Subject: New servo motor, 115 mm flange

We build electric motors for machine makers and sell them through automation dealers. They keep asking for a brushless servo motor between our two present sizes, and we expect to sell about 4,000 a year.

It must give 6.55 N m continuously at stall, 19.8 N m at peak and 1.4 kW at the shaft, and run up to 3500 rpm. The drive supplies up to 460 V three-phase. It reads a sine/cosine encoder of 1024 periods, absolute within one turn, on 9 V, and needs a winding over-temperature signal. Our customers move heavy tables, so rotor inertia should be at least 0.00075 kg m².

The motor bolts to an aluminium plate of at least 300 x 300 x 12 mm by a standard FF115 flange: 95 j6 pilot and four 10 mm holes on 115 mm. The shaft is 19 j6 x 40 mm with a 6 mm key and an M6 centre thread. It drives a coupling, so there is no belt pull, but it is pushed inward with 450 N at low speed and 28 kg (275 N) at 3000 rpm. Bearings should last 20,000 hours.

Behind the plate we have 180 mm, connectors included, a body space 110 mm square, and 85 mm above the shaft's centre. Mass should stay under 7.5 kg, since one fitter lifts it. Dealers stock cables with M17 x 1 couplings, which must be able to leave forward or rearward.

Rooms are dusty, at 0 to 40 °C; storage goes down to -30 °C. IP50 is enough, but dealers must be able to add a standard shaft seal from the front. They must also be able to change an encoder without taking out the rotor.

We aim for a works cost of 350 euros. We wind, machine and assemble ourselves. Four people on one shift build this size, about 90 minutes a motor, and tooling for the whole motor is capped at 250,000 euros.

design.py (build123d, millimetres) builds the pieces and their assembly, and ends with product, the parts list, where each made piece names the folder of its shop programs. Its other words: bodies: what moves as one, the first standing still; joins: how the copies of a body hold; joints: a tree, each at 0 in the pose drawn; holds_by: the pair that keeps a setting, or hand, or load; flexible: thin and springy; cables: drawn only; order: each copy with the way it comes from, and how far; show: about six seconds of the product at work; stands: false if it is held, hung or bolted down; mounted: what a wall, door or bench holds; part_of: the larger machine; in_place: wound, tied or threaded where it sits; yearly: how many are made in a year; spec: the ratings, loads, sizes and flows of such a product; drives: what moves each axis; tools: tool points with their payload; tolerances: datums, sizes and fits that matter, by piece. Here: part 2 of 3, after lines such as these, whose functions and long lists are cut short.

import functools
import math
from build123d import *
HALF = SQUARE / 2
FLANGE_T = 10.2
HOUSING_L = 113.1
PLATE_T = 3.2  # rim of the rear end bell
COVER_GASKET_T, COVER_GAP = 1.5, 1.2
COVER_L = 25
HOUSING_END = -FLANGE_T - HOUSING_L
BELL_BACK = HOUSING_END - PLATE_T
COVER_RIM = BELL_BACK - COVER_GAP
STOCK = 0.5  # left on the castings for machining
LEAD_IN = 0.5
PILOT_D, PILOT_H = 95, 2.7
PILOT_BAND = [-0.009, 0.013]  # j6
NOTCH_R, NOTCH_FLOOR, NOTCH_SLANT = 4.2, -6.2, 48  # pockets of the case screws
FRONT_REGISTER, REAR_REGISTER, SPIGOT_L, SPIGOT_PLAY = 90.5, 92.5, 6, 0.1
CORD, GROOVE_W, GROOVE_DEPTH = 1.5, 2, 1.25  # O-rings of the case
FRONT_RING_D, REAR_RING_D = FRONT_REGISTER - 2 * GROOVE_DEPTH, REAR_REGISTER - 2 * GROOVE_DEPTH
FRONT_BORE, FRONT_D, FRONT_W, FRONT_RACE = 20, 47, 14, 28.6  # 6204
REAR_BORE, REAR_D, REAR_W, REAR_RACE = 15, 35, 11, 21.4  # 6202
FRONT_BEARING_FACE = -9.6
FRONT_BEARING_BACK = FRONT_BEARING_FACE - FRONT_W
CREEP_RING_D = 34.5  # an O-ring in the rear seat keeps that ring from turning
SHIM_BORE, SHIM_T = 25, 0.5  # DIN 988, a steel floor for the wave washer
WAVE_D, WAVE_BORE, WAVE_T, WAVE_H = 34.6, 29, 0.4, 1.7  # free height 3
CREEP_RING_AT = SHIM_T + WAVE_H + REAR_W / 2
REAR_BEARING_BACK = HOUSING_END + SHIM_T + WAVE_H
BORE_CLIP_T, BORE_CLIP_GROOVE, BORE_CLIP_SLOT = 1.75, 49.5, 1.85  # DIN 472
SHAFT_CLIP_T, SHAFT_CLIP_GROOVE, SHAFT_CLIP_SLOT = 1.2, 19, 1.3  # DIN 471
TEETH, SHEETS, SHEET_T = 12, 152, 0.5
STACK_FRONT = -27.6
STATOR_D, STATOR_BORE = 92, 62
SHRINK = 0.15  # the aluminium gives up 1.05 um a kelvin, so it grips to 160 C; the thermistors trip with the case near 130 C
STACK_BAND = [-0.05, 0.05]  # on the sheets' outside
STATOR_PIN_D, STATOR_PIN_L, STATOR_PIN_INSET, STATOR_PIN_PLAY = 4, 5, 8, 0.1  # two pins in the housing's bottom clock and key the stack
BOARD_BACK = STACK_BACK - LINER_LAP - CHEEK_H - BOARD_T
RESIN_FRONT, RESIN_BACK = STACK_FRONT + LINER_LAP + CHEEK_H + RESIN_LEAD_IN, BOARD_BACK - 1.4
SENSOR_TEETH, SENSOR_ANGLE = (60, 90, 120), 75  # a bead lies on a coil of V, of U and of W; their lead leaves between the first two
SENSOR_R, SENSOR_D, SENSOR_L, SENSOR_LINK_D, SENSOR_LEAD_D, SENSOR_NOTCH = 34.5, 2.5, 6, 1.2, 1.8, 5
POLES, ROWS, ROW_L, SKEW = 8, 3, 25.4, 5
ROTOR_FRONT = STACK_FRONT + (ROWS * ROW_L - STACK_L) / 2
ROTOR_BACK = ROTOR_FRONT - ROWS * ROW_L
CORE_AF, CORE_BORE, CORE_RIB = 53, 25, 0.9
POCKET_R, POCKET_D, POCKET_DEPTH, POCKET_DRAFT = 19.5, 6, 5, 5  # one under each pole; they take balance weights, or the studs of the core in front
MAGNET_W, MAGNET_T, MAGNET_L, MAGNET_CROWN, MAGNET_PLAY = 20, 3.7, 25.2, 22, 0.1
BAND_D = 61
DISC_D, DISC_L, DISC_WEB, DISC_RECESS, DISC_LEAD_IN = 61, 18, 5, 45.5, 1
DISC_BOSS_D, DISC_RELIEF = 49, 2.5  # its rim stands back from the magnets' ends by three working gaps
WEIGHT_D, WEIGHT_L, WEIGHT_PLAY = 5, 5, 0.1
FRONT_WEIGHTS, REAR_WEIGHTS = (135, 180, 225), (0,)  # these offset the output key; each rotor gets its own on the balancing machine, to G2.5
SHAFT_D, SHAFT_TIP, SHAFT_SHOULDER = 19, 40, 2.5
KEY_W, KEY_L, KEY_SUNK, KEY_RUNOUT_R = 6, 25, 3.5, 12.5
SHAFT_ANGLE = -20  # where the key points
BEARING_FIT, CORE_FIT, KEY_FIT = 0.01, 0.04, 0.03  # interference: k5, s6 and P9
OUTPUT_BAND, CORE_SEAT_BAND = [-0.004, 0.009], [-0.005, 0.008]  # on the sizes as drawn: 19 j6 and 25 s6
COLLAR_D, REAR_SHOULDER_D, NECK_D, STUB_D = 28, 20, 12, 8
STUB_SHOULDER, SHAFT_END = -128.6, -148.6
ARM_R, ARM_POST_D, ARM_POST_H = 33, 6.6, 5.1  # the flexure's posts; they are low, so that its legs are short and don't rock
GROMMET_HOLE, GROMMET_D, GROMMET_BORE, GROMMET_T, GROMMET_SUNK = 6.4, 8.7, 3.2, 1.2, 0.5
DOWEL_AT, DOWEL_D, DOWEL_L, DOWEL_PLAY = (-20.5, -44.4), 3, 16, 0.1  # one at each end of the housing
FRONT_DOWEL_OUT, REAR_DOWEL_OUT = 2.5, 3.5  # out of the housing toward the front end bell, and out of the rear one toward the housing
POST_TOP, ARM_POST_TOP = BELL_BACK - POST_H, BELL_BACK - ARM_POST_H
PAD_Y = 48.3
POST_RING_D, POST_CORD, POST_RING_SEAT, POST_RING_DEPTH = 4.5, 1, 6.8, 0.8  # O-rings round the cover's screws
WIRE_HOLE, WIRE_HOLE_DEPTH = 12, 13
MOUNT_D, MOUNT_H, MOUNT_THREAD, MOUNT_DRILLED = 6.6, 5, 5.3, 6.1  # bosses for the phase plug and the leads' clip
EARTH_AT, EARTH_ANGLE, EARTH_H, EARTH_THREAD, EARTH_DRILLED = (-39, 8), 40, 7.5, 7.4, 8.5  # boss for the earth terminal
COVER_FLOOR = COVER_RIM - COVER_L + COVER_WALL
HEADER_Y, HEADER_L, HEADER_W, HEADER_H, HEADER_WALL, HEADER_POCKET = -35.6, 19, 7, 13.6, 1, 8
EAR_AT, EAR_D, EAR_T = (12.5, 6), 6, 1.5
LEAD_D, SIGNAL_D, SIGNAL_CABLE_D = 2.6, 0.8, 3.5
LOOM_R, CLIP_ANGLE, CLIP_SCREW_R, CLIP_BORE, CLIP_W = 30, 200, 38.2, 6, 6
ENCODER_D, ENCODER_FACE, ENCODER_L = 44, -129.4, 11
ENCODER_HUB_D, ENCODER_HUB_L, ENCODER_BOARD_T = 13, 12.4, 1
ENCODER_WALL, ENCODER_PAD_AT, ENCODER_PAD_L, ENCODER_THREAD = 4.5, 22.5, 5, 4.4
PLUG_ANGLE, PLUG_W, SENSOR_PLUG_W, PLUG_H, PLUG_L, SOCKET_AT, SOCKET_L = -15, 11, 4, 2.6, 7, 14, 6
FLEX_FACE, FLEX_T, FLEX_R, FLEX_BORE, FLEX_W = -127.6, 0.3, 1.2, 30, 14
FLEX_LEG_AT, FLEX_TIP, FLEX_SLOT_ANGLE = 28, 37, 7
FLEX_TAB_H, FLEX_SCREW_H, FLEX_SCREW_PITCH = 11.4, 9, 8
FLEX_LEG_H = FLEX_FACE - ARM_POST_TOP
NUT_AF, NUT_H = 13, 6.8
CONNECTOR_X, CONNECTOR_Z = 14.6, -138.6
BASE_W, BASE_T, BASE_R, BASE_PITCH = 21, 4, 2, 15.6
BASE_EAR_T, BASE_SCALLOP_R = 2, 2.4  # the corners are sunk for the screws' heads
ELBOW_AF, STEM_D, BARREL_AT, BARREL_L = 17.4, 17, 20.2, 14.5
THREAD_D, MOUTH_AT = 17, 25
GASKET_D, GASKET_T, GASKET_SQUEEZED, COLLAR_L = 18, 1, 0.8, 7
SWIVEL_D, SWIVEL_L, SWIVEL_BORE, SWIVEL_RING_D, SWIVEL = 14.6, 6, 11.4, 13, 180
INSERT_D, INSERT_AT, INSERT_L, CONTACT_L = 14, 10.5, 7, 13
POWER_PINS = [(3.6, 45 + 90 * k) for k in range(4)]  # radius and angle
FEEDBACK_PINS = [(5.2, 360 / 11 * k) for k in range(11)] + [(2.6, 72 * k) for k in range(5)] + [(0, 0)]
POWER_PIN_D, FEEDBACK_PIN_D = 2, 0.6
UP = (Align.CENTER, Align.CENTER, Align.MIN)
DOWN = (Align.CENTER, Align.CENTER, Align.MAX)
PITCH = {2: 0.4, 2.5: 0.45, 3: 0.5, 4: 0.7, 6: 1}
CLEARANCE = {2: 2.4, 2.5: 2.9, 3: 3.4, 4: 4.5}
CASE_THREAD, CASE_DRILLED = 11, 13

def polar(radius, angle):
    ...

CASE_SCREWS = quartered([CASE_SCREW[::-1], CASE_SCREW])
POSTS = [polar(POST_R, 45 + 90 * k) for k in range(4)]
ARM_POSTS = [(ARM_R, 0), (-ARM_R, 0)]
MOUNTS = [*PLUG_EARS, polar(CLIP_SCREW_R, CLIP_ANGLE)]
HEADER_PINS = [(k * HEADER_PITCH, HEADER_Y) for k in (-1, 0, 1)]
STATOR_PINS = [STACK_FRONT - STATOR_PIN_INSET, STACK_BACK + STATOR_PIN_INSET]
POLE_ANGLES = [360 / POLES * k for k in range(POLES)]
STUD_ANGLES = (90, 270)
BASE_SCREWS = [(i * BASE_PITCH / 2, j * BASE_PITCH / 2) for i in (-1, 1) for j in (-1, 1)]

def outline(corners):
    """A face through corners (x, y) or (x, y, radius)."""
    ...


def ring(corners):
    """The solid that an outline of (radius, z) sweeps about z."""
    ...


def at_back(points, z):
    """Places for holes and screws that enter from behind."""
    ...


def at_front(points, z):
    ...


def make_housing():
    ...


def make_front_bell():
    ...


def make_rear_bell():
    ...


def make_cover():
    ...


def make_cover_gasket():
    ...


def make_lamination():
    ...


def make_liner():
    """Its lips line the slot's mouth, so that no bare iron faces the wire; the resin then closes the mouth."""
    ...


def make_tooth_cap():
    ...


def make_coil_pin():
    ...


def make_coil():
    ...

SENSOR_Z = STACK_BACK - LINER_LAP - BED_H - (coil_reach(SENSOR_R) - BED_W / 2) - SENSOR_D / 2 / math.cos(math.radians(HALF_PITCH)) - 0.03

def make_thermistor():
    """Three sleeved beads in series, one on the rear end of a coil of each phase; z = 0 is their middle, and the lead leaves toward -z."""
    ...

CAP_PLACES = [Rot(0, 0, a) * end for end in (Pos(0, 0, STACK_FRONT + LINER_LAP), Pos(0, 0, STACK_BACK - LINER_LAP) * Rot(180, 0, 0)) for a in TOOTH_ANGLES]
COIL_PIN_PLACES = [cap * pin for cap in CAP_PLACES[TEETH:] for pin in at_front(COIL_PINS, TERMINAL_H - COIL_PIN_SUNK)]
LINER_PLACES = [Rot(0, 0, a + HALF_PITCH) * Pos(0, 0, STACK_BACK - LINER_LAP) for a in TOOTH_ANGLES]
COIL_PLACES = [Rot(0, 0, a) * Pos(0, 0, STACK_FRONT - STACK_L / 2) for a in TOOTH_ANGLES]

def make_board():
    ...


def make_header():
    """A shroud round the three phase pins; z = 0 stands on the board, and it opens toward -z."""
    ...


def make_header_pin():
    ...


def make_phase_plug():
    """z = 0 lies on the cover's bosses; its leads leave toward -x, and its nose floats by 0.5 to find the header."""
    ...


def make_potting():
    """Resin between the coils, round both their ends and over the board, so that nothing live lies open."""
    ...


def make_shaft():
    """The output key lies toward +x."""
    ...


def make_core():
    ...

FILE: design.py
def magnet_section():
    """A loaf on a flat at x = 0: its thin edges soften the cogging."""
    with BuildSketch() as loaf:
        Rectangle(MAGNET_T + 1, MAGNET_W, align=(Align.MIN, Align.CENTER))
        with Locations((MAGNET_T - MAGNET_CROWN, 0)):
            Circle(MAGNET_CROWN, mode=Mode.INTERSECT)
    return loaf.sketch


def make_magnet():
    with BuildPart() as magnet:
        extrude(magnet_section(), amount=MAGNET_L)
    return magnet.part


ROW_PLACES = [Pos(0, 0, ROTOR_FRONT - (row + 1) * ROW_L) * Rot(0, 0, row * SKEW) for row in range(ROWS)]
DISC_PLACE = Pos(0, 0, ROTOR_BACK) * Rot(0, 0, ROWS * SKEW)
WEIGHT_PLACES = [ROW_PLACES[0] * Pos(*polar(POCKET_R, angle), ROW_L - POCKET_DEPTH) for angle in FRONT_WEIGHTS] + [
    DISC_PLACE * Pos(*polar(POCKET_R, angle), -WEIGHT_L) for angle in REAR_WEIGHTS]


def make_band():
    with BuildSketch() as section:
        Circle(BAND_D / 2)
        Circle(CORE_AF / 2 + MAGNET_T - 0.9, mode=Mode.SUBTRACT)
        with PolarLocations(CORE_AF / 2, POLES):
            add(magnet_section(), mode=Mode.SUBTRACT)
    with BuildPart() as band:
        with Locations(*ROW_PLACES):
            add(Solid.extrude(section.face(), (0, 0, ROW_L)))
    return band.part


def make_disc():
    """The flywheel, a cup round the rear bearing's hub, which leads the rotor into the stator; z = 0 lies against the last core"""
    bore, boss, rim, recess = CORE_BORE / 2, DISC_BOSS_D / 2, DISC_D / 2, DISC_RECESS / 2
    with BuildPart() as disc:
        add(ring([(bore + LEAD_IN, 0), (boss, 0), (boss + LEAD_IN, -DISC_RELIEF), (rim - LEAD_IN, -DISC_RELIEF), (rim, -DISC_RELIEF - LEAD_IN), (rim, DISC_LEAD_IN - DISC_L),
                  (rim - DISC_LEAD_IN, -DISC_L), (recess + LEAD_IN, -DISC_L), (recess, LEAD_IN - DISC_L), (recess, -DISC_WEB), (bore, -DISC_WEB), (bore, -LEAD_IN)]))
        # two holes for the last core's studs, and six for balance weights
        for angle in POLE_ANGLES:
            with Locations(polar(POCKET_R, angle)):
                Hole((POCKET_D if angle in STUD_ANGLES else WEIGHT_D + WEIGHT_PLAY) / 2)
    return disc.part


def make_weight():
    with BuildPart() as weight:
        Cylinder(WEIGHT_D / 2, WEIGHT_L, align=UP)
    return weight.part


def make_key():
    with BuildPart() as key:
        Box(KEY_L, KEY_W, KEY_W, align=UP)
        chamfer(key.edges(), 0.3)
    return key.part


# ================================================================ encoder

def flexure_screws(y, z):
    """Places of the four screws through the flexure's tabs, which point at the axis."""
    return [Location((a * FLEX_SCREW_PITCH / 2, side * y, z), (-90 * side, 0, 0)) for side in (-1, 1) for a in (-1, 1)]


ENCODER_TAPS = flexure_screws(ENCODER_PAD_AT, FLEX_FACE - FLEX_SCREW_H - ENCODER_FACE)


def make_encoder_body():
    """z = 0 is its front; the flexure's tabs are screwed to two pads at the rear of its rim."""
    hub, rim, back = ENCODER_HUB_D / 2 + 0.1, ENCODER_D / 2, ENCODER_BOARD_T - ENCODER_L
    with BuildPart() as body:
        add(ring([(hub, 0), (rim - LEAD_IN, 0), (rim, -LEAD_IN), (rim, back), (rim - ENCODER_WALL, back), (rim - ENCODER_WALL, -6), (hub, -6)]))
        with Locations((0, 0, back)), PolarLocations(ENCODER_PAD_AT, 2, 90):
            Box(ENCODER_WALL - 1, FLEX_W, ENCODER_PAD_L, align=(Align.MAX, Align.CENTER, Align.MIN))
        with Locations(*ENCODER_TAPS):
            Cylinder(1, ENCODER_THREAD, align=DOWN, mode=Mode.SUBTRACT)
    return body.part


def make_encoder_hub():
    """Hollow shaft and code disc; z = 0 lies against the shaft's shoulder."""
    bore, hub, disc = STUB_D / 2 + 0.005, ENCODER_HUB_D / 2, ENCODER_D / 2 - ENCODER_WALL - 1
    with BuildPart() as hollow:
        add(ring([(bore + 0.3, 0), (hub, 0), (hub, -8), (disc, -8), (disc, -9), (hub, -9), (hub, -ENCODER_HUB_L), (bore, -ENCODER_HUB_L), (bore, -0.3)]))
    return hollow.part


def plug_place(angle):
    return Rot(0, 0, angle) * Pos(SOCKET_AT + 1, 0, -0.8 - PLUG_H / 2)


def make_encoder_board():
    """Its chips and two keyed sockets stand on the back, toward -z; it passes the thermistors' pair on to the feedback cable."""
    sockets = [(PLUG_ANGLE, PLUG_W, make_signal_plug(PLUG_W)), (SENSOR_ANGLE, SENSOR_PLUG_W, make_signal_plug(SENSOR_PLUG_W))]
    with BuildPart() as board:
        with BuildSketch():
            Circle(ENCODER_D / 2)
            Circle(ENCODER_HUB_D / 2 + 2.5, mode=Mode.SUBTRACT)
        extrude(amount=ENCODER_BOARD_T)
        with PolarLocations(15.5, 4, 125, 220):
            Box(5, 6, 1.2, align=DOWN)
        for angle, width, plug in sockets:
            with PolarLocations(SOCKET_AT, 1, angle):
                Box(SOCKET_L, width + 1.6, PLUG_H + 1.6, align=(Align.MIN, Align.CENTER, Align.MAX))
            with Locations(plug_place(angle)):
                add(plug, mode=Mode.SUBTRACT)
    return board.part


def make_signal_plug(width):
    with BuildPart() as plug:
        Box(PLUG_L, width, PLUG_H, align=(Align.MIN, Align.CENTER, Align.CENTER))
        with Locations((0, width / 4, -PLUG_H / 2)):
            Box(PLUG_L, 1, 0.4, align=(Align.MIN, Align.CENTER, Align.MAX))
    return plug.part


def flexure_ring():
    """The flat between the flexure's four bends."""
    x, y, w = FLEX_LEG_AT - FLEX_R, ENCODER_PAD_AT - FLEX_R, FLEX_W / 2
    half = [(x, -w), (x, w), (x - 1.5, w, 1), (w, y - 1.5, 1), (w, y), (-w, y), (-w, y - 1.5, 1), (1.5 - x, w, 1)]
    return outline(half + [(-c[0], -c[1], *c[2:]) for c in half])


def timing_slot():
    return Edge.make_circle(ARM_R, start_angle=-FLEX_SLOT_ANGLE, end_angle=FLEX_SLOT_ANGLE)


def make_flexure():
    """A ring with two pairs of upright leaves at right angles, stiff only about the shaft: the legs give along x, the tabs along y and the ring along z.
    The tabs carry the encoder, and slots in the legs' feet let it be timed."""
    t, inner, outer, leg, tab, high = FLEX_T, FLEX_R, FLEX_R + FLEX_T, FLEX_LEG_AT, ENCODER_PAD_AT, FLEX_LEG_H
    leg_section = outline([(leg - 2, 0), (leg + t, 0, outer), (leg + t, high, inner), (FLEX_TIP, high), (FLEX_TIP, high + t), (leg, high + t, outer), (leg, t, inner), (leg - 2, t)])
    tab_section = outline([(tab - 2, 0), (tab + t, 0, outer), (tab + t, FLEX_TAB_H), (tab, FLEX_TAB_H), (tab, t, inner), (tab - 2, t)])
    with BuildPart() as flexure:
        with BuildSketch():
            add(flexure_ring())
            Circle(FLEX_BORE / 2, mode=Mode.SUBTRACT)
        extrude(amount=t)
        for section, angle in ((leg_section, 0), (tab_section, 90), (leg_section, 180), (tab_section, 270)):
            extrude(Rot(0, 0, angle) * (Plane.XZ * section), amount=FLEX_W / 2, both=True)
        with BuildSketch(Plane.XY.offset(high)):
            with PolarLocations(0, 2):
                SlotArc(timing_slot(), CLEARANCE[3])
        extrude(amount=t, mode=Mode.SUBTRACT)
        with Locations(*flexure_screws(tab + t, FLEX_SCREW_H)):
            Hole(CLEARANCE[2] / 2, t)
    return flexure.part


# ================================================================ connectors: the stem along z, the barrel along x

def make_gasket():
    """Its collar lines the cover's hole, so that no wire rubs on metal"""
    rim, hole, bore = GASKET_D / 2, WIRE_HOLE / 2, WIRE_HOLE / 2 - GASKET_T
    with BuildPart() as gasket:
        add(ring([(bore, GASKET_T), (rim, GASKET_T), (rim, 0), (hole, 0), (hole, LEAD_IN - COLLAR_L), (hole - LEAD_IN, -COLLAR_L), (bore, -COLLAR_L)]))
    return gasket.part


STOP_R, STOP_D = (SWIVEL_D + SWIVEL_BORE) / 4, 1  # peg and track that end the swivel


def make_connector_base():
    bore, spigot, top, floor = SWIVEL_BORE / 2, SWIVEL_D / 2 - 0.03, BASE_T + SWIVEL_L, SWIVEL_RING_D / 2
    with BuildPart() as base:
        with BuildSketch():
            RectangleRounded(BASE_W, BASE_W, BASE_R)
            Circle(bore, mode=Mode.SUBTRACT)
            with Locations(*BASE_SCREWS):
                Circle(1.35, mode=Mode.SUBTRACT)
        extrude(amount=BASE_T)
        chamfer(base.faces().sort_by(Axis.Z)[-1].outer_wire().edges(), 0.3)
        with BuildSketch(Plane.XY.offset(BASE_EAR_T)):
            with GridLocations(BASE_W, BASE_W, 2, 2):
                RectangleRounded(*[BASE_W - BASE_PITCH + 2 * BASE_SCALLOP_R] * 2, BASE_SCALLOP_R)
        extrude(amount=BASE_T, mode=Mode.SUBTRACT)
        add(ring([(bore, BASE_T), (spigot, BASE_T), (spigot, BASE_T + 2.3), (floor, BASE_T + 2.3), (floor, BASE_T + 3.7), (spigot, BASE_T + 3.7), (spigot, top), (bore, top)]))
        Cylinder(GASKET_D / 2 + 0.4, GASKET_SQUEEZED, align=UP, mode=Mode.SUBTRACT)
        with Locations((STOP_R, 0, top)):
            Cylinder(STOP_D / 2, 1, align=UP)
    return base.part


@functools.cache
def make_connector_elbow():
    with BuildSketch() as facets:
        RegularPolygon(ELBOW_AF / 2, 8, major_radius=False, rotation=22.5)
        fillet(facets.vertices(), 3)
    mitre = Plane((0, 0, BARREL_AT), z_dir=(1, 0, 1))
    neck = BASE_T + 3
    with BuildPart() as elbow:
        stem = Solid.extrude(Plane.XY.offset(neck) * facets.face(), (0, 0, 2 * BARREL_AT))
        barrel = Solid.extrude(Plane((BARREL_L, 0, BARREL_AT), x_dir=(0, 1, 0), z_dir=(1, 0, 0)) * facets.face(), (-3 * BARREL_L, 0, 0))
        add([stem.split(mitre, Keep.BOTTOM), barrel.split(mitre, Keep.TOP)])
        split(bisect_by=Plane((-ELBOW_AF / 2 + 1, 0, BARREL_AT + ELBOW_AF / 2 - 1), z_dir=(1, 0, -1)))
        with Locations((0, 0, BASE_T)):
            Cylinder(STEM_D / 2, neck - BASE_T, align=UP)
        # a dimple on the crown and a latch notch in each flank
        with Locations((-4.5, 0, BARREL_AT + ELBOW_AF / 2)):
            Cylinder(1.3, 1, mode=Mode.SUBTRACT)
        with Locations(*[(BARREL_L - 5, side * ELBOW_AF / 2, BARREL_AT - 2) for side in (-1, 1)]):
            Box(4, 1.2, 2, mode=Mode.SUBTRACT)
        # way for the wires, seats for the base and the insert, and the stop's track
        Cylinder(SWIVEL_D / 2, BASE_T + SWIVEL_L, align=UP, mode=Mode.SUBTRACT)
        Cylinder(SWIVEL_BORE / 2, BARREL_AT, align=UP, mode=Mode.SUBTRACT)
        with Locations((0, 0, BARREL_AT)):
            Sphere(INSERT_D / 2 - 0.2, mode=Mode.SUBTRACT)
            Cylinder(INSERT_D / 2, 2 * BARREL_L, rotation=(0, 90, 0), align=UP, mode=Mode.SUBTRACT)
        with BuildSketch(Plane.XY.offset(BASE_T + SWIVEL_L)):
            SlotArc(Edge.make_circle(STOP_R, start_angle=0, end_angle=SWIVEL), STOP_D + 0.04)
        extrude(amount=1.1, mode=Mode.SUBTRACT)
    return elbow.part


def make_connector_sleeve():
    """The bright coupling thread, along z from the barrel's end."""
    bore, thread, length = INSERT_D / 2, THREAD_D / 2, MOUTH_AT - BARREL_L
    with BuildPart() as sleeve:
        add(ring([(bore, 0), (thread - 0.6, 0), (thread - 0.6, 1.2), (thread, 1.8), (thread, length - 3), (thread - 0.6, length - 2.4),
                  (thread - 0.6, length - 0.4), (thread - 1, length), (bore, length)]))
        with Locations((0, bore, length - 1)):  # keying rib
            Box(1.5, 1.4, 5, align=DOWN)
    return sleeve.part


def make_insert(pins, pin_d):
    with BuildPart() as insert:
        with BuildSketch():
            Circle(INSERT_D / 2)
            with Locations(*[polar(*pin) for pin in pins]):
                Circle(pin_d / 2 + 0.3, mode=Mode.SUBTRACT)
        extrude(amount=INSERT_L)
    return insert.part


def make_contact(pin_d):
    with BuildPart() as contact:
        add(ring([(0, 0), (pin_d / 2 + 0.3, 0), (pin_d / 2 + 0.3, INSERT_L), (pin_d / 2, INSERT_L), (pin_d / 2, CONTACT_L - 0.3), (pin_d / 4, CONTACT_L), (0, CONTACT_L)]))
    return contact.part


# ================================================================ standard parts

def make_cap_screw(d, length):
    head, key = {2.5: (4.5, 2), 4: (7, 3)}[d]
    with BuildPart() as screw:
        Cylinder(head / 2, d, align=UP)
        chamfer(screw.edges().sort_by(Axis.Z)[-1], d / 10)
        Cylinder(d / 2, length, align=DOWN)
        with BuildSketch(Plane.XY.offset(d)):
            RegularPolygon(key / 2, 6, major_radius=False)
        extrude(amount=-0.55 * d, mode=Mode.SUBTRACT)
    return screw.part


def make_button_screw(d, length):
    head, high, key = {3: (5.7, 1.65, 2), 4: (7.6, 2.2, 2.5)}[d]
    with BuildPart() as screw:
        add(ring([(0, -length), (d / 2, -length), (d / 2, 0), (head / 2, 0), (head / 2, 0.15 * high), (0.4 * head, 0.6 * high), (0.22 * head, high), (0, high)]))
        with BuildSketch(Plane.XY.offset(high)):
            RegularPolygon(key / 2, 6, major_radius=False)
        extrude(amount=-0.6 * high, mode=Mode.SUBTRACT)
    return screw.part


def make_pan_screw(d, length):
    head, high = 2 * d, 0.8 * d
    with BuildPart() as screw:
        add(ring([(0, -length), (d / 2, -length), (d / 2, 0), (head / 2, 0), (head / 2, high, 0.5 * high), (0, high)]))
        with Locations((0, 0, high)):
            Box(d, d / 5, high, mode=Mode.SUBTRACT)
            Box(d / 5, d, high, mode=Mode.SUBTRACT)
    return screw.part


def make_countersunk_screw(d, length):
    head = 2.24 * d
    with BuildPart() as screw:
        add(ring([(0, -length), (d / 2, -length), (d / 2, (d - head) / 2), (head / 2, 0), (0, 0)]))
        with BuildSketch():
            RegularPolygon(0.31 * d, 6, major_radius=False)
        extrude(amount=-0.4 * d, mode=Mode.SUBTRACT)
    return screw.part


def make_nut():
    with BuildPart() as nut:
        with BuildSketch():
            RegularPolygon(NUT_AF / 2, 6, major_radius=False)
            Circle(STUB_D / 2, mode=Mode.SUBTRACT)
        extrude(amount=NUT_H)
    return nut.part


def make_dowel(d, length):
    with BuildPart() as dowel:
        Cylinder(d / 2, length, align=UP)
        chamfer(dowel.edges().filter_by(GeomType.CIRCLE), d / 10)
    return dowel.part


def make_grommet():
    """It is slit, and buttons in round the thermistors' lead; z = 0 lies on its seat"""
    bore, hole, rim, panel = GROMMET_BORE / 2, GROMMET_HOLE / 2, GROMMET_D / 2, PLATE_T + STOCK - GROMMET_SUNK
    with BuildPart() as grommet:
        add(ring([(bore, -GROMMET_T), (rim, -GROMMET_T, 0.8), (rim, 0), (hole, 0), (hole, panel), (rim, panel), (rim, panel + GROMMET_T, 0.8), (bore, panel + GROMMET_T)]))
    return grommet.part


def make_lead_clip():
    """z = 0 lies on its boss; the loop is toward -x"""
    loop = (LOOM_R - CLIP_SCREW_R, EAR_T / 2)
    with BuildPart() as clip:
        with BuildSketch(Plane.XZ):
            with Locations(loop):
                Circle(CLIP_BORE / 2 + EAR_T / 2)
                Rectangle(EAR_D / 2 - loop[0], EAR_T, align=(Align.MIN, Align.CENTER))
                Circle(CLIP_BORE / 2, mode=Mode.SUBTRACT)
        extrude(amount=CLIP_W / 2, both=True)
        Hole(CLEARANCE[3] / 2)
    return clip.part


def make_bearing_ring(bore, d, width):
    with BuildPart() as race:
        Cylinder(d / 2, width, align=UP)
        Hole(bore / 2)
        chamfer(race.edges().filter_by(GeomType.CIRCLE), 0.3)
    return race.part


REAR_BALLS, REAR_BALL_D, REAR_BALL_CIRCLE = 8, 6, 25.2


def make_rear_bearing_inner():
    with BuildPart() as race:
        add(make_bearing_ring(REAR_BORE, REAR_RACE, REAR_W))
        with Locations((0, 0, REAR_W / 2)), PolarLocations(REAR_BALL_CIRCLE / 2, REAR_BALLS):
            Sphere(REAR_BALL_D / 2, rotation=(0, 90, 0))
    return race.part


def make_rear_bearing_outer():
    """The outer ring with its raceway and both seals"""
    lip, land = REAR_RACE / 2 + 0.2, REAR_BALL_CIRCLE / 2 + 1.9
    with BuildPart() as race:
        add(make_bearing_ring(2 * land, REAR_D, REAR_W))
        for z in (0.4, REAR_W - 1.2):
            add(ring([(lip, z), (land + 0.5, z), (land + 0.5, z + 0.8), (lip, z + 0.8)]))
        with Locations((0, 0, REAR_W / 2)):
            Torus(REAR_BALL_CIRCLE / 2, REAR_BALL_D / 2 + 0.02, mode=Mode.SUBTRACT)
    return race.part


def make_shim():
    with BuildPart() as shim:
        Cylinder(REAR_D / 2 - 0.1, SHIM_T, align=UP)
        Hole(SHIM_BORE / 2)
    return shim.part


def make_o_ring(bore, cord):
    with BuildPart() as seal:
        Torus((bore + cord) / 2, cord / 2)
    return seal.part


def make_wave_washer():
    wave = (WAVE_H - WAVE_T) / 2
    rim = lambda d: Edge.make_spline([(*polar(d / 2, a), wave + wave * math.cos(math.radians(3 * a))) for a in range(0, 360, 10)], periodic=True)
    with BuildPart() as washer:
        extrude(Face.make_surface_from_curves(rim(WAVE_BORE), rim(WAVE_D)), amount=WAVE_T, dir=(0, 0, 1))
    return washer.part


def make_shaft_circlip():
    lug, back, hole, wide, gap = 4, 2.6, 2, 4, 3.6
    inner, across = SHAFT_CLIP_GROOVE / 2, gap / 2 + wide / 2
    with BuildPart() as clip:
        with BuildSketch() as flat:
            with Locations((0, 0.2 * back)):
                Circle(inner + 0.8 * back)
            with Locations((-across, -0.6 * inner), (across, -0.6 * inner)):
                Rectangle(wide, inner + lug, align=(Align.CENTER, Align.MAX))
            Circle(inner + lug, mode=Mode.INTERSECT)
            Circle(inner, mode=Mode.SUBTRACT)
            Rectangle(gap, inner + 2 * lug, align=(Align.CENTER, Align.MAX), mode=Mode.SUBTRACT)
            fillet(flat.vertices(), 0.15 * back)
            down = math.sqrt((inner + lug - hole) ** 2 - across**2)
            with Locations((-across, -down), (across, -down)):
                Circle(hole / 2, mode=Mode.SUBTRACT)
        extrude(amount=SHAFT_CLIP_T)
    return clip.part


def make_bore_circlip():
    lug, back, hole, gap = 6.4, 4.4, 2.5, 7.3
    outer = BORE_CLIP_GROOVE / 2
    reach, across = outer - lug + hole, gap / 2 + hole
    turn = math.asin(across / reach)
    with BuildPart() as clip:
        with BuildSketch() as flat:
            Circle(outer + back)
            with Locations((0, -0.2 * back)):
                Circle(outer - 0.8 * back, mode=Mode.SUBTRACT)
            with Locations(Rot(0, 0, math.degrees(turn)) * Pos(-gap / 4, -outer)):
                Rectangle(2 * hole + gap / 2, 2 * lug)
            mirror(about=Plane.YZ)
            Circle(outer, mode=Mode.INTERSECT)
            Rectangle(gap, 2 * outer, align=(Align.CENTER, Align.MAX), mode=Mode.SUBTRACT)
            fillet(flat.vertices(), 0.2 * back)
            with Locations(*[(side * across, -reach * math.cos(turn)) for side in (-1, 1)]):
                Circle(hole / 2, mode=Mode.SUBTRACT)
        extrude(amount=BORE_CLIP_T)
    return clip.part


LUG_T, LUG_D, LUG_BARREL_D, LUG_BARREL_AT, LUG_BARREL_L = 0.8, 8, 3.9, 7, 5  # earth terminal DIN 46234 4-2.5
LOCK_BORE, LOCK_D, LOCK_T = 4.1, 7.6, 0.9  # its spring washer DIN 127 B, pressed flat


def make_spring_washer():
    with BuildPart() as washer:
        Cylinder(LOCK_D / 2, LOCK_T, align=UP)
        Hole(LOCK_BORE / 2)
        with Locations(Location((LOCK_D / 2, 0, LOCK_T / 2), (30, 0, 0))):
            Box(LOCK_D / 2 + 0.4, 0.3, 4 * LOCK_T, mode=Mode.SUBTRACT)
    return washer.part


def make_earth_terminal():
    with BuildPart() as terminal:
        with BuildSketch():
            Circle(LUG_D / 2)
            Rectangle(LUG_BARREL_AT + 1, LUG_BARREL_D - 1, align=(Align.MIN, Align.CENTER))
            Circle(2.15, mode=Mode.SUBTRACT)
        extrude(amount=LUG_T)
        with BuildSketch(Plane.YZ.offset(LUG_BARREL_AT)):
            with Locations((0, LUG_BARREL_D / 2)):
                Circle(LUG_BARREL_D / 2)
                Circle(LUG_BARREL_D / 2 - LUG_T, mode=Mode.SUBTRACT)
        extrude(amount=LUG_BARREL_L)
    return terminal.part


# ================================================================ places

MOTOR = Plane((0, 0, HALF), x_dir=(0, 1, 0), z_dir=(1, 0, 0)).location  # it lies on its bottom, the shaft along +x
ROTOR = MOTOR * Rot(0, 0, SHAFT_ANGLE)
POWER, FEEDBACK = (MOTOR * Plane((side * CONNECTOR_X, PAD_Y, CONNECTOR_Z), x_dir=(0, 0, -1), z_dir=(0, 1, 0)).location for side in (-1, 1))
EARTH = MOTOR * Pos(*EARTH_AT, COVER_FLOOR + EARTH_H) * Rot(0, 0, EARTH_ANGLE)
PHASE_PLUG = MOTOR * Pos(0, HEADER_Y, COVER_FLOOR + MOUNT_H)
ENCODER_BOARD = MOTOR * Pos(0, 0, ENCODER_FACE - ENCODER_L)
PLUG, SENSOR_PLUG = (ENCODER_BOARD * plug_place(angle) for angle in (PLUG_ANGLE, SENSOR_ANGLE))


def station(z, frame=MOTOR):
    return frame * Pos(0, 0, z)


def in_barrel(connector, x):
    return connector * Plane((x, 0, BARREL_AT), x_dir=(0, 1, 0), z_dir=(1, 0, 0)).location


if __name__ == "__main__":
    lamination, liner, cap, coil = make_lamination(), make_liner(), make_tooth_cap(), make_coil()
    core, magnet, weight, gasket = make_core(), make_magnet(), make_weight(), make_gasket()
    coil_pin, header_pin, dowel, stator_pin = make_coil_pin(), make_header_pin(), make_dowel(DOWEL_D, DOWEL_L), make_dowel(STATOR_PIN_D, STATOR_PIN_L)
    base, elbow, sleeve = make_connector_base(), make_connector_elbow(), make_connector_sleeve()
    power_contact, feedback_contact = make_contact(POWER_PIN_D), make_contact(FEEDBACK_PIN_D)
    swivel_ring, post_ring = make_o_ring(SWIVEL_RING_D, 1), make_o_ring(POST_RING_D, POST_CORD)
    front_screw, rear_screw, cover_screw = make_cap_screw(4, 12), make_button_screw(4, 12), make_countersunk_screw(4, 25)
    small_screw, base_screw, encoder_screw = make_button_screw(3, 6), make_cap_screw(2.5, 6), make_pan_screw(2, 4)
    assembly = Compound(children=[
        station(-FLANGE_T) * make_housing(),  # Housing-1
        MOTOR * make_front_bell(),  # Front end bell-1
        station(HOUSING_END) * make_rear_bell(),  # Rear end bell-1
        station(COVER_RIM) * make_cover(),  # Rear cover-1
        station(BELL_BACK - COVER_GASKET_T) * make_cover_gasket(),  # Cover gasket-1
        *[MOTOR * place * post_ring for place in at_front(POSTS, POST_TOP - POST_RING_DEPTH / 2)],  # Cover screw O-ring
        MOTOR * Pos(*polar(SENSOR_R, SENSOR_ANGLE), BELL_BACK + GROMMET_SUNK) * make_grommet(),  # Lead grommet-1
        *[MOTOR * place * front_screw for place in at_front(CASE_SCREWS, NOTCH_FLOOR)],  # Front screw
        *[MOTOR * place * rear_screw for place in at_back(CASE_SCREWS, BELL_BACK)],  # Rear screw
        *[MOTOR * place * cover_screw for place in at_back(POSTS, COVER_RIM - COVER_L + 0.1)],  # Cover screw
        *[MOTOR * Pos(*DOWEL_AT, z - DOWEL_L) * dowel for z in (HOUSING_END + REAR_DOWEL_OUT, FRONT_DOWEL_OUT - FLANGE_T)],  # Dowel
        *[MOTOR * Location((0, 0.1 - HALF, z), (-90, 0, 0)) * stator_pin for z in STATOR_PINS],  # Stator pin
        station(-FLANGE_T - SPIGOT_L / 2) * make_o_ring(FRONT_RING_D, CORD),  # Front O-ring-1
        station(HOUSING_END + SPIGOT_L / 2) * make_o_ring(REAR_RING_D, CORD),  # Rear O-ring-1
        *[station(STACK_FRONT - (k + 1) * SHEET_T) * lamination for k in range(SHEETS)],  # Stator lamination
        *[MOTOR * place * liner for place in LINER_PLACES],  # Slot liner
        *[MOTOR * place * cap for place in CAP_PLACES],  # Tooth cap
        *[MOTOR * place * coil for place in COIL_PLACES],  # Coil
        *[MOTOR * place * coil_pin for place in COIL_PIN_PLACES],  # Coil pin
        station(SENSOR_Z) * make_thermistor(),  # Thermistor-1
        station(BOARD_BACK) * make_board(),  # Connection board-1
        MOTOR * Pos(0, HEADER_Y, BOARD_BACK) * make_header(),  # Stator header-1
        *[MOTOR * place * header_pin for place in at_front(HEADER_PINS, BOARD_BACK)],  # Header pin
        MOTOR * make_potting(),  # Potting-1
        ROTOR * make_shaft(),  # Shaft-1
        ROTOR * Pos(SHAFT_D / 2 - KEY_SUNK, 0, SHAFT_TIP - KEY_L / 2) * Rot(0, 90, 0) * make_key(),  # Output key-1
        *[ROTOR * row * core for row in ROW_PLACES],  # Rotor core
        *[ROTOR * row * Rot(0, 0, angle) * Pos(CORE_AF / 2, 0, (ROW_L - MAGNET_L) / 2) * magnet for row in ROW_PLACES for angle in POLE_ANGLES],  # Magnet
        ROTOR * make_band(),  # Magnet band-1
        ROTOR * DISC_PLACE * make_disc(),  # Inertia disc-1
        *[ROTOR * place * weight for place in WEIGHT_PLACES],  # Balance weight
        station(FRONT_BEARING_BACK) * make_bearing_ring(FRONT_BORE, FRONT_RACE, FRONT_W),  # Front bearing inner-1
        station(FRONT_BEARING_BACK) * make_bearing_ring(FRONT_RACE + 0.6, FRONT_D, FRONT_W),  # Front bearing outer-1

        station(REAR_BEARING_BACK) * make_rear_bearing_inner(),  # Rear bearing inner-1
        station(REAR_BEARING_BACK) * make_rear_bearing_outer(),  # Rear bearing outer-1
        station(FRONT_BEARING_FACE) * Rot(0, 0, 225) * make_bore_circlip(),  # Bore circlip-1
        station(FRONT_BEARING_FACE) * Rot(0, 0, 45) * make_shaft_circlip(),  # Shaft circlip-1
        station(HOUSING_END) * make_shim(),  # Bearing shim-1
        station(HOUSING_END + SHIM_T) * make_wave_washer(),  # Wave washer-1
        station(HOUSING_END + CREEP_RING_AT) * make_o_ring(CREEP_RING_D, CORD),  # Bearing O-ring-1
        station(ENCODER_FACE) * make_encoder_body(),  # Encoder body-1
        station(STUB_SHOULDER, ROTOR) * make_encoder_hub(),  # Encoder hub-1
        ENCODER_BOARD * make_encoder_board(),  # Encoder board-1
        PLUG * make_signal_plug(PLUG_W),  # Encoder plug-1
        SENSOR_PLUG * make_signal_plug(SENSOR_PLUG_W),  # Thermistor plug-1
        station(STUB_SHOULDER - ENCODER_HUB_L - NUT_H, ROTOR) * make_nut(),  # Encoder nut-1
        station(FLEX_FACE) * Rot(180, 0, 0) * make_flexure(),  # Encoder flexure-1
        *[MOTOR * place * encoder_screw for place in flexure_screws(ENCODER_PAD_AT + FLEX_T, FLEX_FACE - FLEX_SCREW_H)],  # Encoder screw
        *[MOTOR * place * small_screw for place in at_back(ARM_POSTS, ARM_POST_TOP - FLEX_T)],  # Flexure screw
        PHASE_PLUG * make_phase_plug(),  # Phase plug-1
        MOTOR * Rot(0, 0, CLIP_ANGLE) * Pos(CLIP_SCREW_R, 0, COVER_FLOOR + MOUNT_H) * make_lead_clip(),  # Lead clip-1
        *[MOTOR * place * small_screw for place in at_front(MOUNTS, COVER_FLOOR + MOUNT_H + EAR_T)],  # Harness screw
        EARTH * make_earth_terminal(),  # Earth terminal-1
        station(LUG_T, EARTH) * make_spring_washer(),  # Earth washer-1
        station(LUG_T + LOCK_T, EARTH) * make_button_screw(4, 8),  # Earth screw-1
        *[connector * gasket for connector in (POWER, FEEDBACK)],  # Connector gasket
        *[connector * place * base_screw for connector in (POWER, FEEDBACK) for place in at_front(BASE_SCREWS, BASE_EAR_T)],  # Connector screw
        POWER * Rot(0, 0, SWIVEL) * base,  # Power connector base-1
        station(BASE_T + 3, POWER) * swivel_ring,  # Power connector seal-1
        POWER * elbow,  # Power connector elbow-1
        in_barrel(POWER, BARREL_L) * sleeve,  # Power connector sleeve-1
        in_barrel(POWER, INSERT_AT) * make_insert(POWER_PINS, POWER_PIN_D),  # Power connector insert-1
        *[in_barrel(POWER, INSERT_AT) * Pos(*polar(*pin)) * power_contact for pin in POWER_PINS],  # Power contact
        FEEDBACK * base,  # Feedback connector base-1
        station(BASE_T + 3, FEEDBACK) * swivel_ring,  # Feedback connector seal-1
        FEEDBACK * elbow,  # Feedback connector elbow-1
        in_barrel(FEEDBACK, BARREL_L) * sleeve,  # Feedback connector sleeve-1
        in_barrel(FEEDBACK, INSERT_AT) * make_insert(FEEDBACK_PINS, FEEDBACK_PIN_D),  # Feedback connector insert-1
        *[in_barrel(FEEDBACK, INSERT_AT) * Pos(*polar(*pin)) * feedback_contact for pin in FEEDBACK_PINS],  # Feedback contact
    ])


# ================================================================ product

def copies(name, count, first=1):
    return [f"{name}-{k}" for k in range(first, first + count)]


def spot(frame, *point):
    return [round(v, 3) for v in (frame * Pos(*point)).position]


def way(frame, *direction):
    return [round(b - a, 3) for a, b in zip(spot(frame, 0, 0, 0), spot(frame, *direction))]


def cable(colour, d, points):
    """points: body, frame, place and heading, from the connector's end inward."""
    return {"d": d, "finish": f"{colour} plastic", "through": [[on, spot(frame, *point), way(frame, *heading)] for on, frame, point, heading in points]}


def in_case(*points):
    """Places (x, y, z, heading in degrees) in the room under the cover."""
    return [("frame", MOTOR, (x, y, z), (*polar(1, heading), 0)) for x, y, z, heading in points]


def in_elbow(connector, body, pin, spread, foot):
    """From the back of one contact round the elbow and down the stem to z = foot, where the wires lie closer together by spread."""
    across, high = polar(*pin)
    stem = (-spread * high, spread * across)
    return [(body, connector, (INSERT_AT, across, BARREL_AT + high), (-1, 0, 0)), (body, connector, (*stem, BARREL_AT + high - INSERT_AT), DOWNWARD),
            ("frame", connector, (*stem, foot), DOWNWARD)]


def phase_lead(colour, pin, out, up):
    """The three lie in trefoil, out and up from the loom's middle: behind the fence, through the clip and into the phase plug."""
    loom = [(*polar(LOOM_R + out, angle), LOOM_Z + up, angle + 90) for angle in (150, 175, CLIP_ANGLE, 225)]
    return cable(colour, LEAD_D, in_elbow(POWER, "power elbow", POWER_PINS[pin], 0.55, -COLLAR_L)
                 + in_case(*loom, (-HEADER_L / 2, HEADER_Y + 0.6 - 1.3 * out, LOOM_Z + 3 + up, 320)))


def fit(d, z, band):
    """The band of a seat or bore on the piece's axis."""
    return {"at": [0, 0, z], "d": d, "size": band}


def tapped_holes(d, points, depth):
    return [{"male": False, "d": d, "pitch": PITCH[d], "from": spot(place, 0, 0, 0), "to": spot(place, 0, 0, -depth)} for place in points]


LOOM_Z = COVER_FLOOR + MOUNT_H + EAR_T / 2
LOOP_AT, LOOP_R, LOOP_Z = Vector(29, 3.5), 11, -142.5  # slack to plug in the encoder with the cover held off
SIGNAL_LOOP = [(21, 22.6, LOOP_Z + 1.5, 323)] + [(*tuple(LOOP_AT + polar(LOOP_R, angle))[:2], LOOP_Z, angle - 90) for angle in (55, -25, PLUG_ANGLE - 90)]
DOWNWARD = (0, 0, -1)
FROM_FRONT, FROM_BACK, FROM_ABOVE, FROM_BELOW = [1, 0, 0], [-1, 0, 0], [0, 0, 1], [0, 0, -1]
PAINT = "#5b5a66 paint"
REAR_BEARING = "sealed ball bearing 6202-2RS C3, 15 x 35 x 11, FKM seals and polyurea grease for 150 C"
POWER_UNIT = "right-angle swivel receptacle M17 x 1, 3 + PE, 2 mm contacts, 630 V 26 A"
HEADER_UNIT = "shrouded keyed power header, 3 ways, 5.7 mm pitch, 600 V 26 A"
FEEDBACK_UNIT = "right-angle swivel receptacle M17 x 1, 17 contacts, 60 V 3.6 A"
ENCODER_UNIT = "optical sine/cosine encoder 44 mm, hollow shaft 8, 1024 periods, absolute in one turn, 9 V 0.1 A, for 120 C"
LAMINATIONS, LINERS, CAPS, COILS = copies("Stator lamination", SHEETS), copies("Slot liner", TEETH), copies("Tooth cap", 2 * TEETH), copies("Coil", TEETH)
CORES, MAGNETS, WEIGHTS = copies("Rotor core", ROWS), copies("Magnet", ROWS * POLES), copies("Balance weight", len(WEIGHT_PLACES))
TERMINALS, PHASE_PINS = copies("Coil pin", 2 * TEETH), copies("Header pin", len(HEADER_PINS))
ELBOWS = {kind: [f"{kind} connector {part}-1" for part in ("elbow", "sleeve", "insert")] + copies(f"{kind} contact", len(pins))
          for kind, pins in (("Power", POWER_PINS), ("Feedback", FEEDBACK_PINS))}


def connector_pieces(kind, unit, contact_grams):
    return {
        f"{kind} connector base": {"bought": unit, "material": "zinc", "finish": "#46454e paint", "grams": 9},
        f"{kind} connector seal": {"bought": unit, "material": "rubber FKM", "finish": "black rubber", "grams": 0.1},
        f"{kind} connector elbow": {"bought": unit, "material": "zinc", "finish": "#46454e paint", "grams": 21},
        f"{kind} connector sleeve": {"bought": unit, "material": "brass", "finish": "nickel", "grams": 5},
        f"{kind} connector insert": {"bought": unit, "material": "PBT-GF30 V0", "finish": "orange plastic" if kind == "Power" else "green plastic", "grams": 1.5},
        f"{kind} contact": {"bought": unit, "material": "brass", "finish": "gold", "grams": contact_grams}}


product = {
    "name": "Brushless rotary servo motor, 115 mm bolt circle",
    "yearly": 4000,
    "part_of": "servo axis of a machine",
    "stands": False,
    "mounted": ["Front end bell-1"],
    "pieces": {
        "Housing": {"folder": "housing", "material": "aluminium 6061-T6", "finish": PAINT,
                    "threads": tapped_holes(4, at_front(CASE_SCREWS, 0) + at_back(CASE_SCREWS, -HOUSING_L), CASE_THREAD)},
        "Front end bell": {"folder": "front_end_bell", "material": "aluminium A380", "finish": "bright aluminium"},
        "Rear end bell": {"folder": "rear_end_bell", "material": "aluminium A380", "finish": PAINT},
        "Rear cover": {"folder": "rear_cover", "material": "aluminium A380", "finish": PAINT},
        "Stator lamination": {"folder": "stator_lamination", "material": "electrical steel M400-50A", "finish": "grey steel"},
        "Slot liner": {"folder": "slot_liner", "material": "PPSU", "finish": "#d9a441 plastic"},
        "Tooth cap": {"folder": "tooth_cap", "material": "PPS-GF40", "finish": "#e6dcc0 plastic"},
        "Connection board": {"folder": "connection_board", "material": "FR4", "finish": "green plastic"},
        "Shaft": {"folder": "shaft", "material": "steel C45", "finish": "bright steel"},
        "Rotor core": {"folder": "rotor_core", "material": "sintered steel", "finish": "grey steel"},
        "Inertia disc": {"folder": "inertia_disc", "material": "free-cutting steel 11SMnPb30", "finish": "bright steel"},
        "Encoder flexure": {"folder": "encoder_flexure", "material": "stainless spring steel 301", "finish": "stainless steel"},
        "Cover gasket": {"folder": "cover_gasket", "material": "rubber FKM", "finish": "black rubber"},
        "Connector gasket": {"folder": "connector_gasket", "material": "rubber FKM", "finish": "black rubber"},
        "Coil": {"bought": "enamelled copper wire 0.355 class H, 172 turns wound on the tooth, 5.8 ohm", "material": "copper", "finish": "copper", "grams": 31},
        "Potting": {"bought": "two-part filled epoxy potting resin, class H, poured under vacuum", "material": "epoxy resin", "finish": "clear", "grams": 153},  # 1.8 g/cm3, with the 30 cm3 that soak into coils and slots
        "Coil pin": {"bought": "tinned bronze terminal pin 1 x 8", "material": "phosphor bronze", "finish": "tin", "grams": 0.06},
        "Thermistor": {"bought": "triple PTC winding thermistor 155 C, DIN 44082, sleeved for 2.5 kV", "material": "ceramic", "finish": "blue plastic", "grams": 1},
        "Thermistor plug": {"bought": "keyed crimp plug with friction lock, 2 ways, 1 mm pitch", "material": "PA6-GF30", "finish": "white plastic", "grams": 0.1},
        "Stator header": {"bought": HEADER_UNIT, "material": "PPS-GF40", "finish": "black plastic", "grams": 1.8},
        "Header pin": {"bought": HEADER_UNIT, "material": "copper", "finish": "tin", "grams": 0.2},
        "Phase plug": {"bought": "floating blind-mate power plug, keyed, 3 ways, 5.7 mm pitch, side entry, 600 V 26 A", "material": "PPS-GF40", "finish": "black plastic", "grams": 5},
        "Lead clip": {"bought": "heat-stabilised nylon P-clip 6 mm, 6 wide, M3", "material": "PA6-GF30", "finish": "white plastic", "grams": 0.2},
        "Lead grommet": {"bought": "split silicone grommet for a 6.4 mm hole, 3.2 bore, 3.2 mm panel", "material": "silicone", "finish": "#b5482e rubber", "grams": 0.2},
        "Magnet": {"bought": "neodymium loaf magnet N38EH 25.2 x 20 x 3.7", "material": "neodymium", "finish": "nickel", "grams": 11},
        "Magnet band": {"bought": "aramid banding tape with epoxy, wound", "material": "aramid fibre", "finish": "#d8c070 plastic", "grams": 12},
        "Output key": {"bought": "square-ended parallel key DIN6885 B 6 x 6 x 25, steel C45", "material": "steel C45", "finish": "bright steel", "grams": 7},
        "Balance weight": {"bought": "brass balancing weight 5 x 5", "material": "brass", "finish": "brass", "grams": 0.83},
        "Front bearing inner": {"bought": "BEARING 6204"},
        "Front bearing outer": {"bought": "BEARING 6204", "finish": "dark grey steel"},
        "Rear bearing inner": {"bought": REAR_BEARING, "material": "bearing steel 100Cr6", "finish": "bright steel", "grams": 21},
        "Rear bearing outer": {"bought": REAR_BEARING, "material": "bearing steel 100Cr6", "finish": "bright steel", "grams": 24},
        "Bore circlip": {"bought": "bore circlip DIN 472 47 x 1.75, groove 49.5 x 1.85", "material": "spring steel", "finish": "blackened spring steel", "grams": 6.5, "flexible": True},
        "Shaft circlip": {"bought": "shaft circlip DIN 471 20 x 1.2, groove 19 x 1.3", "material": "spring steel", "finish": "bright steel", "grams": 1.3, "flexible": True},
        "Bearing shim": {"bought": "shim ring 25 x 35 x 0.5, steel, DIN 988", "material": "steel", "finish": "bright steel", "grams": 1.8},
        "Wave washer": {"bought": "wave spring washer for bearing 6202, 34.6 x 29 x 0.4, 60 N", "material": "spring steel", "finish": "bright steel", "grams": 0.9, "flexible": True},
        "Encoder body": {"bought": ENCODER_UNIT, "material": "aluminium", "finish": "aluminium", "grams": 45, "threads": tapped_holes(2, ENCODER_TAPS, ENCODER_THREAD)},
        "Encoder hub": {"bought": ENCODER_UNIT, "material": "stainless steel", "finish": "stainless steel", "grams": 12},
        "Encoder board": {"bought": ENCODER_UNIT, "material": "FR4", "finish": "green plastic", "grams": 5},
        "Encoder plug": {"bought": "keyed crimp plug with friction lock, 10 ways and screen, 1 mm pitch", "material": "PA6-GF30", "finish": "white plastic", "grams": 0.3},
        "Encoder nut": {"bought": "ISO4032 M8x1"},
        "Earth terminal": {"bought": "uninsulated crimp ring terminal M4, DIN 46234 4-2.5, for 1.5 mm2", "material": "copper, tinned", "finish": "tin", "grams": 0.6},
        "Earth washer": {"bought": "spring lock washer M4, DIN 127 B, 4.1 x 7.6 x 0.9", "material": "zinc steel", "finish": "zinc steel", "grams": 0.2},
        **connector_pieces("Power", POWER_UNIT, 0.5),
        **connector_pieces("Feedback", FEEDBACK_UNIT, 0.08),
        "Front O-ring": {"bought": "ORING 88x1.5", "material": "rubber FKM"},
        "Rear O-ring": {"bought": "ORING 90x1.5", "material": "rubber FKM"},
        "Cover screw O-ring": {"bought": "ORING 4.5x1", "material": "rubber FKM"},
        "Bearing O-ring": {"bought": "ORING 34.5x1.5", "material": "rubber FKM"},
        "Dowel": {"bought": "ISO2338 3x16"},
        "Stator pin": {"bought": "ISO2338 4x5"},
        "Front screw": {"bought": "ISO4762 M4x12", "finish": "blackened steel"},
        "Rear screw": {"bought": "ISO7380 M4x12", "finish": "blackened steel"},
        "Cover screw": {"bought": "ISO10642 M4x25", "finish": "blackened steel"},
        "Harness screw": {"bought": "ISO7380 M3x6"},
        "Flexure screw": {"bought": "ISO7380 M3x6"},
        "Earth screw": {"bought": "ISO7380 M4x8", "finish": "zinc steel"},
        "Encoder screw": {"bought": "ISO7045 M2x4"},
        "Connector screw": {"bought": "ISO4762 M2.5x6"},
    },
    "tolerances": {
        "Shaft": {"features": [fit(CORE_BORE + CORE_FIT, ROTOR_FRONT - ROW_L, CORE_SEAT_BAND), fit(SHAFT_D, SHAFT_TIP - KEY_L, OUTPUT_BAND)]},
        "Rotor core": {"features": [fit(CORE_BORE, ROW_L / 2, "H7")]},
        "Inertia disc": {"features": [fit(CORE_BORE, -DISC_WEB / 2, "H7")]},
        "Housing": {"features": [fit(STATOR_D, -HOUSING_L / 2, "H7")]},
        "Stator lamination": {"features": [fit(STATOR_D + SHRINK, SHEET_T / 2, STACK_BAND)]},
        "Front end bell": {"features": [fit(PILOT_D, PILOT_H / 2, PILOT_BAND)]},
    },
    "bodies": {
        "frame": ["Housing-1"],
        "rotor": ["Shaft-1", "Output key-1", *CORES, *MAGNETS, "Magnet band-1", "Inertia disc-1", *WEIGHTS, "Front bearing inner-1", "Rear bearing inner-1",
                  "Shaft circlip-1", "Encoder hub-1", "Encoder nut-1"],
        "power elbow": ELBOWS["Power"],
        "feedback elbow": ELBOWS["Feedback"],
    },
    # Every screw and the encoder's nut are set with medium threadlocker; only their threads are listed
    "joins": [
        *[[sheet, behind, "press"] for sheet, behind in zip(LAMINATIONS, LAMINATIONS[1:])],  # interlocked in the die
        *[[sheet, "Housing-1", "press"] for sheet in LAMINATIONS],  # the housing is shrunk over the stack at 200 C
        *[[pin, "Housing-1", "press"] for pin in copies("Stator pin", 2)],
        *[[pin, CAPS[TEETH + k // 2], "glue"] for k, pin in enumerate(TERMINALS)],  # bonded, since a press would crack the glass-filled posts
        *[[pin, COILS[k // 2], "solder"] for k, pin in enumerate(TERMINALS)],
        *[[pin, "Connection board-1", "solder"] for pin in TERMINALS + PHASE_PINS],
        *[[part, "Potting-1", "glue"] for part in ["Housing-1", "Thermistor-1", "Connection board-1", "Stator header-1", *COILS, *CAPS, *LINERS]],
        *[[part, "Shaft-1", "press"] for part in [*CORES, "Inertia disc-1"]],
        *[[part, "Shaft-1", "press"] for part in ["Output key-1", "Front bearing inner-1", "Rear bearing inner-1"]],
        *[[weight, CORES[0] if k < len(FRONT_WEIGHTS) else "Inertia disc-1", "glue"] for k, weight in enumerate(WEIGHTS)],
        ["Front bearing outer-1", "Front end bell-1", "glue"],  # retaining compound: it neither creeps nor shifts between shoulder and circlip
        *[[magnet, CORES[k // POLES], "glue"] for k, magnet in enumerate(MAGNETS)],
        *[["Magnet band-1", magnet, "glue"] for magnet in MAGNETS],
        ["Bore circlip-1", "Front end bell-1", "snap"],  # both circlips are sprung into their grooves with pliers
        ["Shaft circlip-1", "Shaft-1", "snap"],
        ["Lead grommet-1", "Rear end bell-1", "snap"],
        ["Dowel-1", "Rear end bell-1", "press"],
        ["Dowel-2", "Housing-1", "press"],
        *[[plug, "Encoder board-1", "press"] for plug in ("Encoder plug-1", "Thermistor plug-1")],  # contacts and a friction lock hold them, and fingers pull them out
    ],
    "joints": [
        {"name": "shaft", "type": "hinge", "on": "frame", "moves": "rotor", "at": spot(MOTOR, 0, 0, 0), "axis": [1, 0, 0]},
        {"name": "power swivel", "type": "hinge", "on": "frame", "moves": "power elbow", "at": spot(POWER, 0, 0, BASE_T), "axis": [0, 0, 1], "range": [0, SWIVEL],
         "holds_by": ["Power connector base-1", "Power connector elbow-1"]},
        {"name": "feedback swivel", "type": "hinge", "on": "frame", "moves": "feedback elbow", "at": spot(FEEDBACK, 0, 0, BASE_T), "axis": [0, 0, 1], "range": [-SWIVEL, 0],
         "holds_by": ["Feedback connector base-1", "Feedback connector elbow-1"]},
    ],
    # 1.3 N m an ampere: 5.1 A holds 6.55 N m with 165 W of heat, 16.5 A gives 19.8 N m, and 3500 rpm makes 300 V between lines.
    "drives": [{"joint": "shaft", "by": ["Coil-1", "Magnet-9"], "rated": 6.55, "peak": 19.8, "speed": 3500 * 6, "brake": False}],
    "tools": [{"on": "Shaft-1", "at": spot(MOTOR, 0, 0, SHAFT_TIP), "payload_kg": 28}],
    # Rails, all from the outside drive, which also holds the fuses, the current limit and the stop circuit:
    #   460 V three-phase, 5.1 A running, 16.5 A peak (23.3 A at its crest): power contacts U, V, W -> 1.5 mm2 double-insulated leads -> phase plug -> stator header
    #     -> connection board -> twelve coils in star; the cover's earthed fence parts these leads from the encoder and its wires
    #     the sequence U, V, W turns the shaft clockwise, seen from its tip (IEC 60034-8), and the encoder counts up that way
    #   protective earth: power connector's earth contact -> 1.5 mm2 green and yellow lead -> ring terminal on bare metal of the cover, whose four bare bosses are
    #     screwed down on the rear end bell's bare posts; taking the cover off also parts the phases
    #   9 V, 0.1 A: feedback contacts 11, 12 -> screened cable of five twisted pairs -> encoder plug; sine 1, 2, cosine 3, 4 and data 5, 6 return the same way
    #   three thermistors in series, under 7.5 V: sleeved pair -> thermistor plug -> encoder board -> that cable -> feedback contacts 13, 14 -> the drive's trip input
    "cables": [
        *[phase_lead(colour, pin, *polar(LEAD_D / math.sqrt(3), angle)) for colour, pin, angle in (("brown", 2, 210), ("black", 3, 330), ("grey", 1, 90))],
        cable("green", LEAD_D, in_elbow(POWER, "power elbow", POWER_PINS[0], 0.55, -COLLAR_L) + in_case((-20, 26.5, CONNECTOR_Z + 0.8, 237))
              + [("frame", EARTH, (LUG_BARREL_AT + LUG_BARREL_L, 0, LUG_BARREL_D / 2), (-1, 0, 0))]),
        *[cable(colour, SIGNAL_D, in_elbow(FEEDBACK, "feedback elbow", FEEDBACK_PINS[pin - 1], 0.28, 0))
          for colour, pin in zip(("white", "brown", "pink", "black", "grey", "orange", "red", "blue", "yellow", "green"), (1, 2, 3, 4, 5, 6, 11, 12, 13, 14))],
        cable("grey", SIGNAL_CABLE_D, [*[("frame", FEEDBACK, (0, 0, z), DOWNWARD) for z in (0, -COLLAR_L)], *in_case(*SIGNAL_LOOP), ("frame", PLUG, (PLUG_L, 0, 0), (-1, 0, 0))]),
        *[cable("white", SIGNAL_D, [("frame", SENSOR_PLUG, (PLUG_L, side * SIGNAL_D / 2, 0), (1, 0, 0)),
                                    *[("frame", MOTOR * Rot(0, 0, SENSOR_ANGLE), (SENSOR_R, side * SIGNAL_D / 2, z), (0, 0, 1)) for z in (BELL_BACK - 3, RESIN_BACK - 1)]])
          for side in (-1, 1)],
    ],
    "order": [
        # the header is soldered in on the bench, since its joints will face the coils
        {"group": "board", "steps": [
            {"put": ["Connection board-1"]},
            {"put": ["Stator header-1", *PHASE_PINS], "from": FROM_BACK, "travel": 10}]},
        {"group": "stator", "steps": [
            {"put": LAMINATIONS[:1]},
            *[{"put": [sheet], "from": FROM_BACK, "travel": 5} for sheet in LAMINATIONS[1:]],
            {"put": LINERS, "from": FROM_BACK, "travel": 85},
            {"put": CAPS[:TEETH], "from": FROM_FRONT, "travel": 10},
            {"put": CAPS[TEETH:], "from": FROM_BACK, "travel": 10},
            {"put": TERMINALS, "from": FROM_BACK, "travel": 10},
            {"put": COILS, "in_place": "wound"},
            {"put": ["Thermistor-1"], "from": FROM_BACK, "travel": 15},
            {"put": ["@board"], "from": FROM_BACK, "travel": 10}]},
        {"group": "cores", "steps": [
            {"put": CORES[:1]},
            *[{"put": [part], "from": FROM_BACK, "travel": 10} for part in [*CORES[1:], "Inertia disc-1"]]]},
        {"group": "front bell", "steps": [
            {"put": ["Front end bell-1"]},
            {"put": ["Front bearing inner-1", "Front bearing outer-1"], "from": FROM_FRONT, "travel": 30},
            {"put": ["Bore circlip-1"], "from": FROM_FRONT, "travel": 20},
            {"put": ["Front O-ring-1"], "from": FROM_BACK, "travel": 15}]},
        {"group": "rotor", "steps": [
            {"put": ["Shaft-1"]},
            # heated to 250 C, the cores drop over their seat; the fixture lines up the front pockets with the keyway
            {"put": ["@cores"], "from": FROM_BACK, "travel": 125},
            *[{"put": [magnet], "from": way(ROTOR * ROW_PLACES[k // POLES], *polar(1, POLE_ANGLES[k % POLES]), 0), "travel": 10} for k, magnet in enumerate(MAGNETS)],
            {"put": ["Magnet band-1"], "in_place": "wound"},
            # balanced in two planes to ISO 21940 G2.5, with a full key in the keyway
            {"put": WEIGHTS[:len(FRONT_WEIGHTS)], "from": FROM_FRONT, "travel": 10},
            {"put": WEIGHTS[len(FRONT_WEIGHTS):], "from": FROM_BACK, "travel": 20},
            {"put": ["Rear bearing inner-1", "Rear bearing outer-1"], "from": FROM_BACK, "travel": 45},
            {"put": ["@front bell"], "from": FROM_FRONT, "travel": 70},
            {"put": ["Shaft circlip-1"], "from": FROM_FRONT, "travel": 55}]},
        {"group": "rear bell", "steps": [
            {"put": ["Rear end bell-1"]},
            {"put": ["Dowel-1"], "from": FROM_BACK, "travel": 15},
            {"put": ["Bearing shim-1"], "from": FROM_FRONT, "travel": 20},
            {"put": ["Wave washer-1"], "from": FROM_FRONT, "travel": 20},
            {"put": ["Bearing O-ring-1"], "from": FROM_FRONT, "travel": 15},
            {"put": ["Rear O-ring-1"], "from": FROM_FRONT, "travel": 15}]},
        {"group": "encoder", "steps": [
            {"put": ["Encoder body-1", "Encoder hub-1", "Encoder board-1"]},
            {"put": ["Encoder flexure-1"], "from": FROM_FRONT, "travel": 15},
            {"put": copies("Encoder screw", 2), "from": FROM_BELOW, "travel": 8},
            {"put": copies("Encoder screw", 2, 3), "from": FROM_ABOVE, "travel": 8}]},
        {"group": "cover", "steps": [
            {"put": ["Rear cover-1"]},
            {"put": copies("Cover screw O-ring", 4), "from": FROM_FRONT, "travel": 15},
            {"put": copies("Connector gasket", 2), "from": FROM_ABOVE, "travel": 10},
            *[{"put": [f"{kind} connector base-1", f"{kind} connector seal-1"], "from": FROM_ABOVE, "travel": 15} for kind in ELBOWS],
            {"put": copies("Connector screw", 8), "from": FROM_ABOVE, "travel": 12},
            *[{"put": parts, "from": FROM_ABOVE, "travel": 15} for parts in ELBOWS.values()],
            # the leads' contacts click into their plugs, and all that carries 460 V is fixed in the open cover
            {"put": ["Phase plug-1", "Lead clip-1", "Earth terminal-1"], "from": FROM_FRONT, "travel": 25},
            {"put": ["Earth washer-1"], "from": FROM_FRONT, "travel": 20},
            {"put": ["Earth screw-1", *copies("Harness screw", len(MOUNTS))], "from": FROM_FRONT, "travel": 25}]},
        {"put": ["Housing-1"]},
        {"put": copies("Stator pin", 2), "from": FROM_BELOW, "travel": 10},
        {"put": ["@stator"], "from": FROM_BACK, "travel": 110},
        {"put": ["Potting-1"], "in_place": "poured"},
        {"put": ["Dowel-2"], "from": FROM_FRONT, "travel": 20},
        {"put": ["@rear bell"], "from": FROM_BACK, "travel": 25},
        {"put": copies("Rear screw", 8), "from": FROM_BACK, "travel": 15},
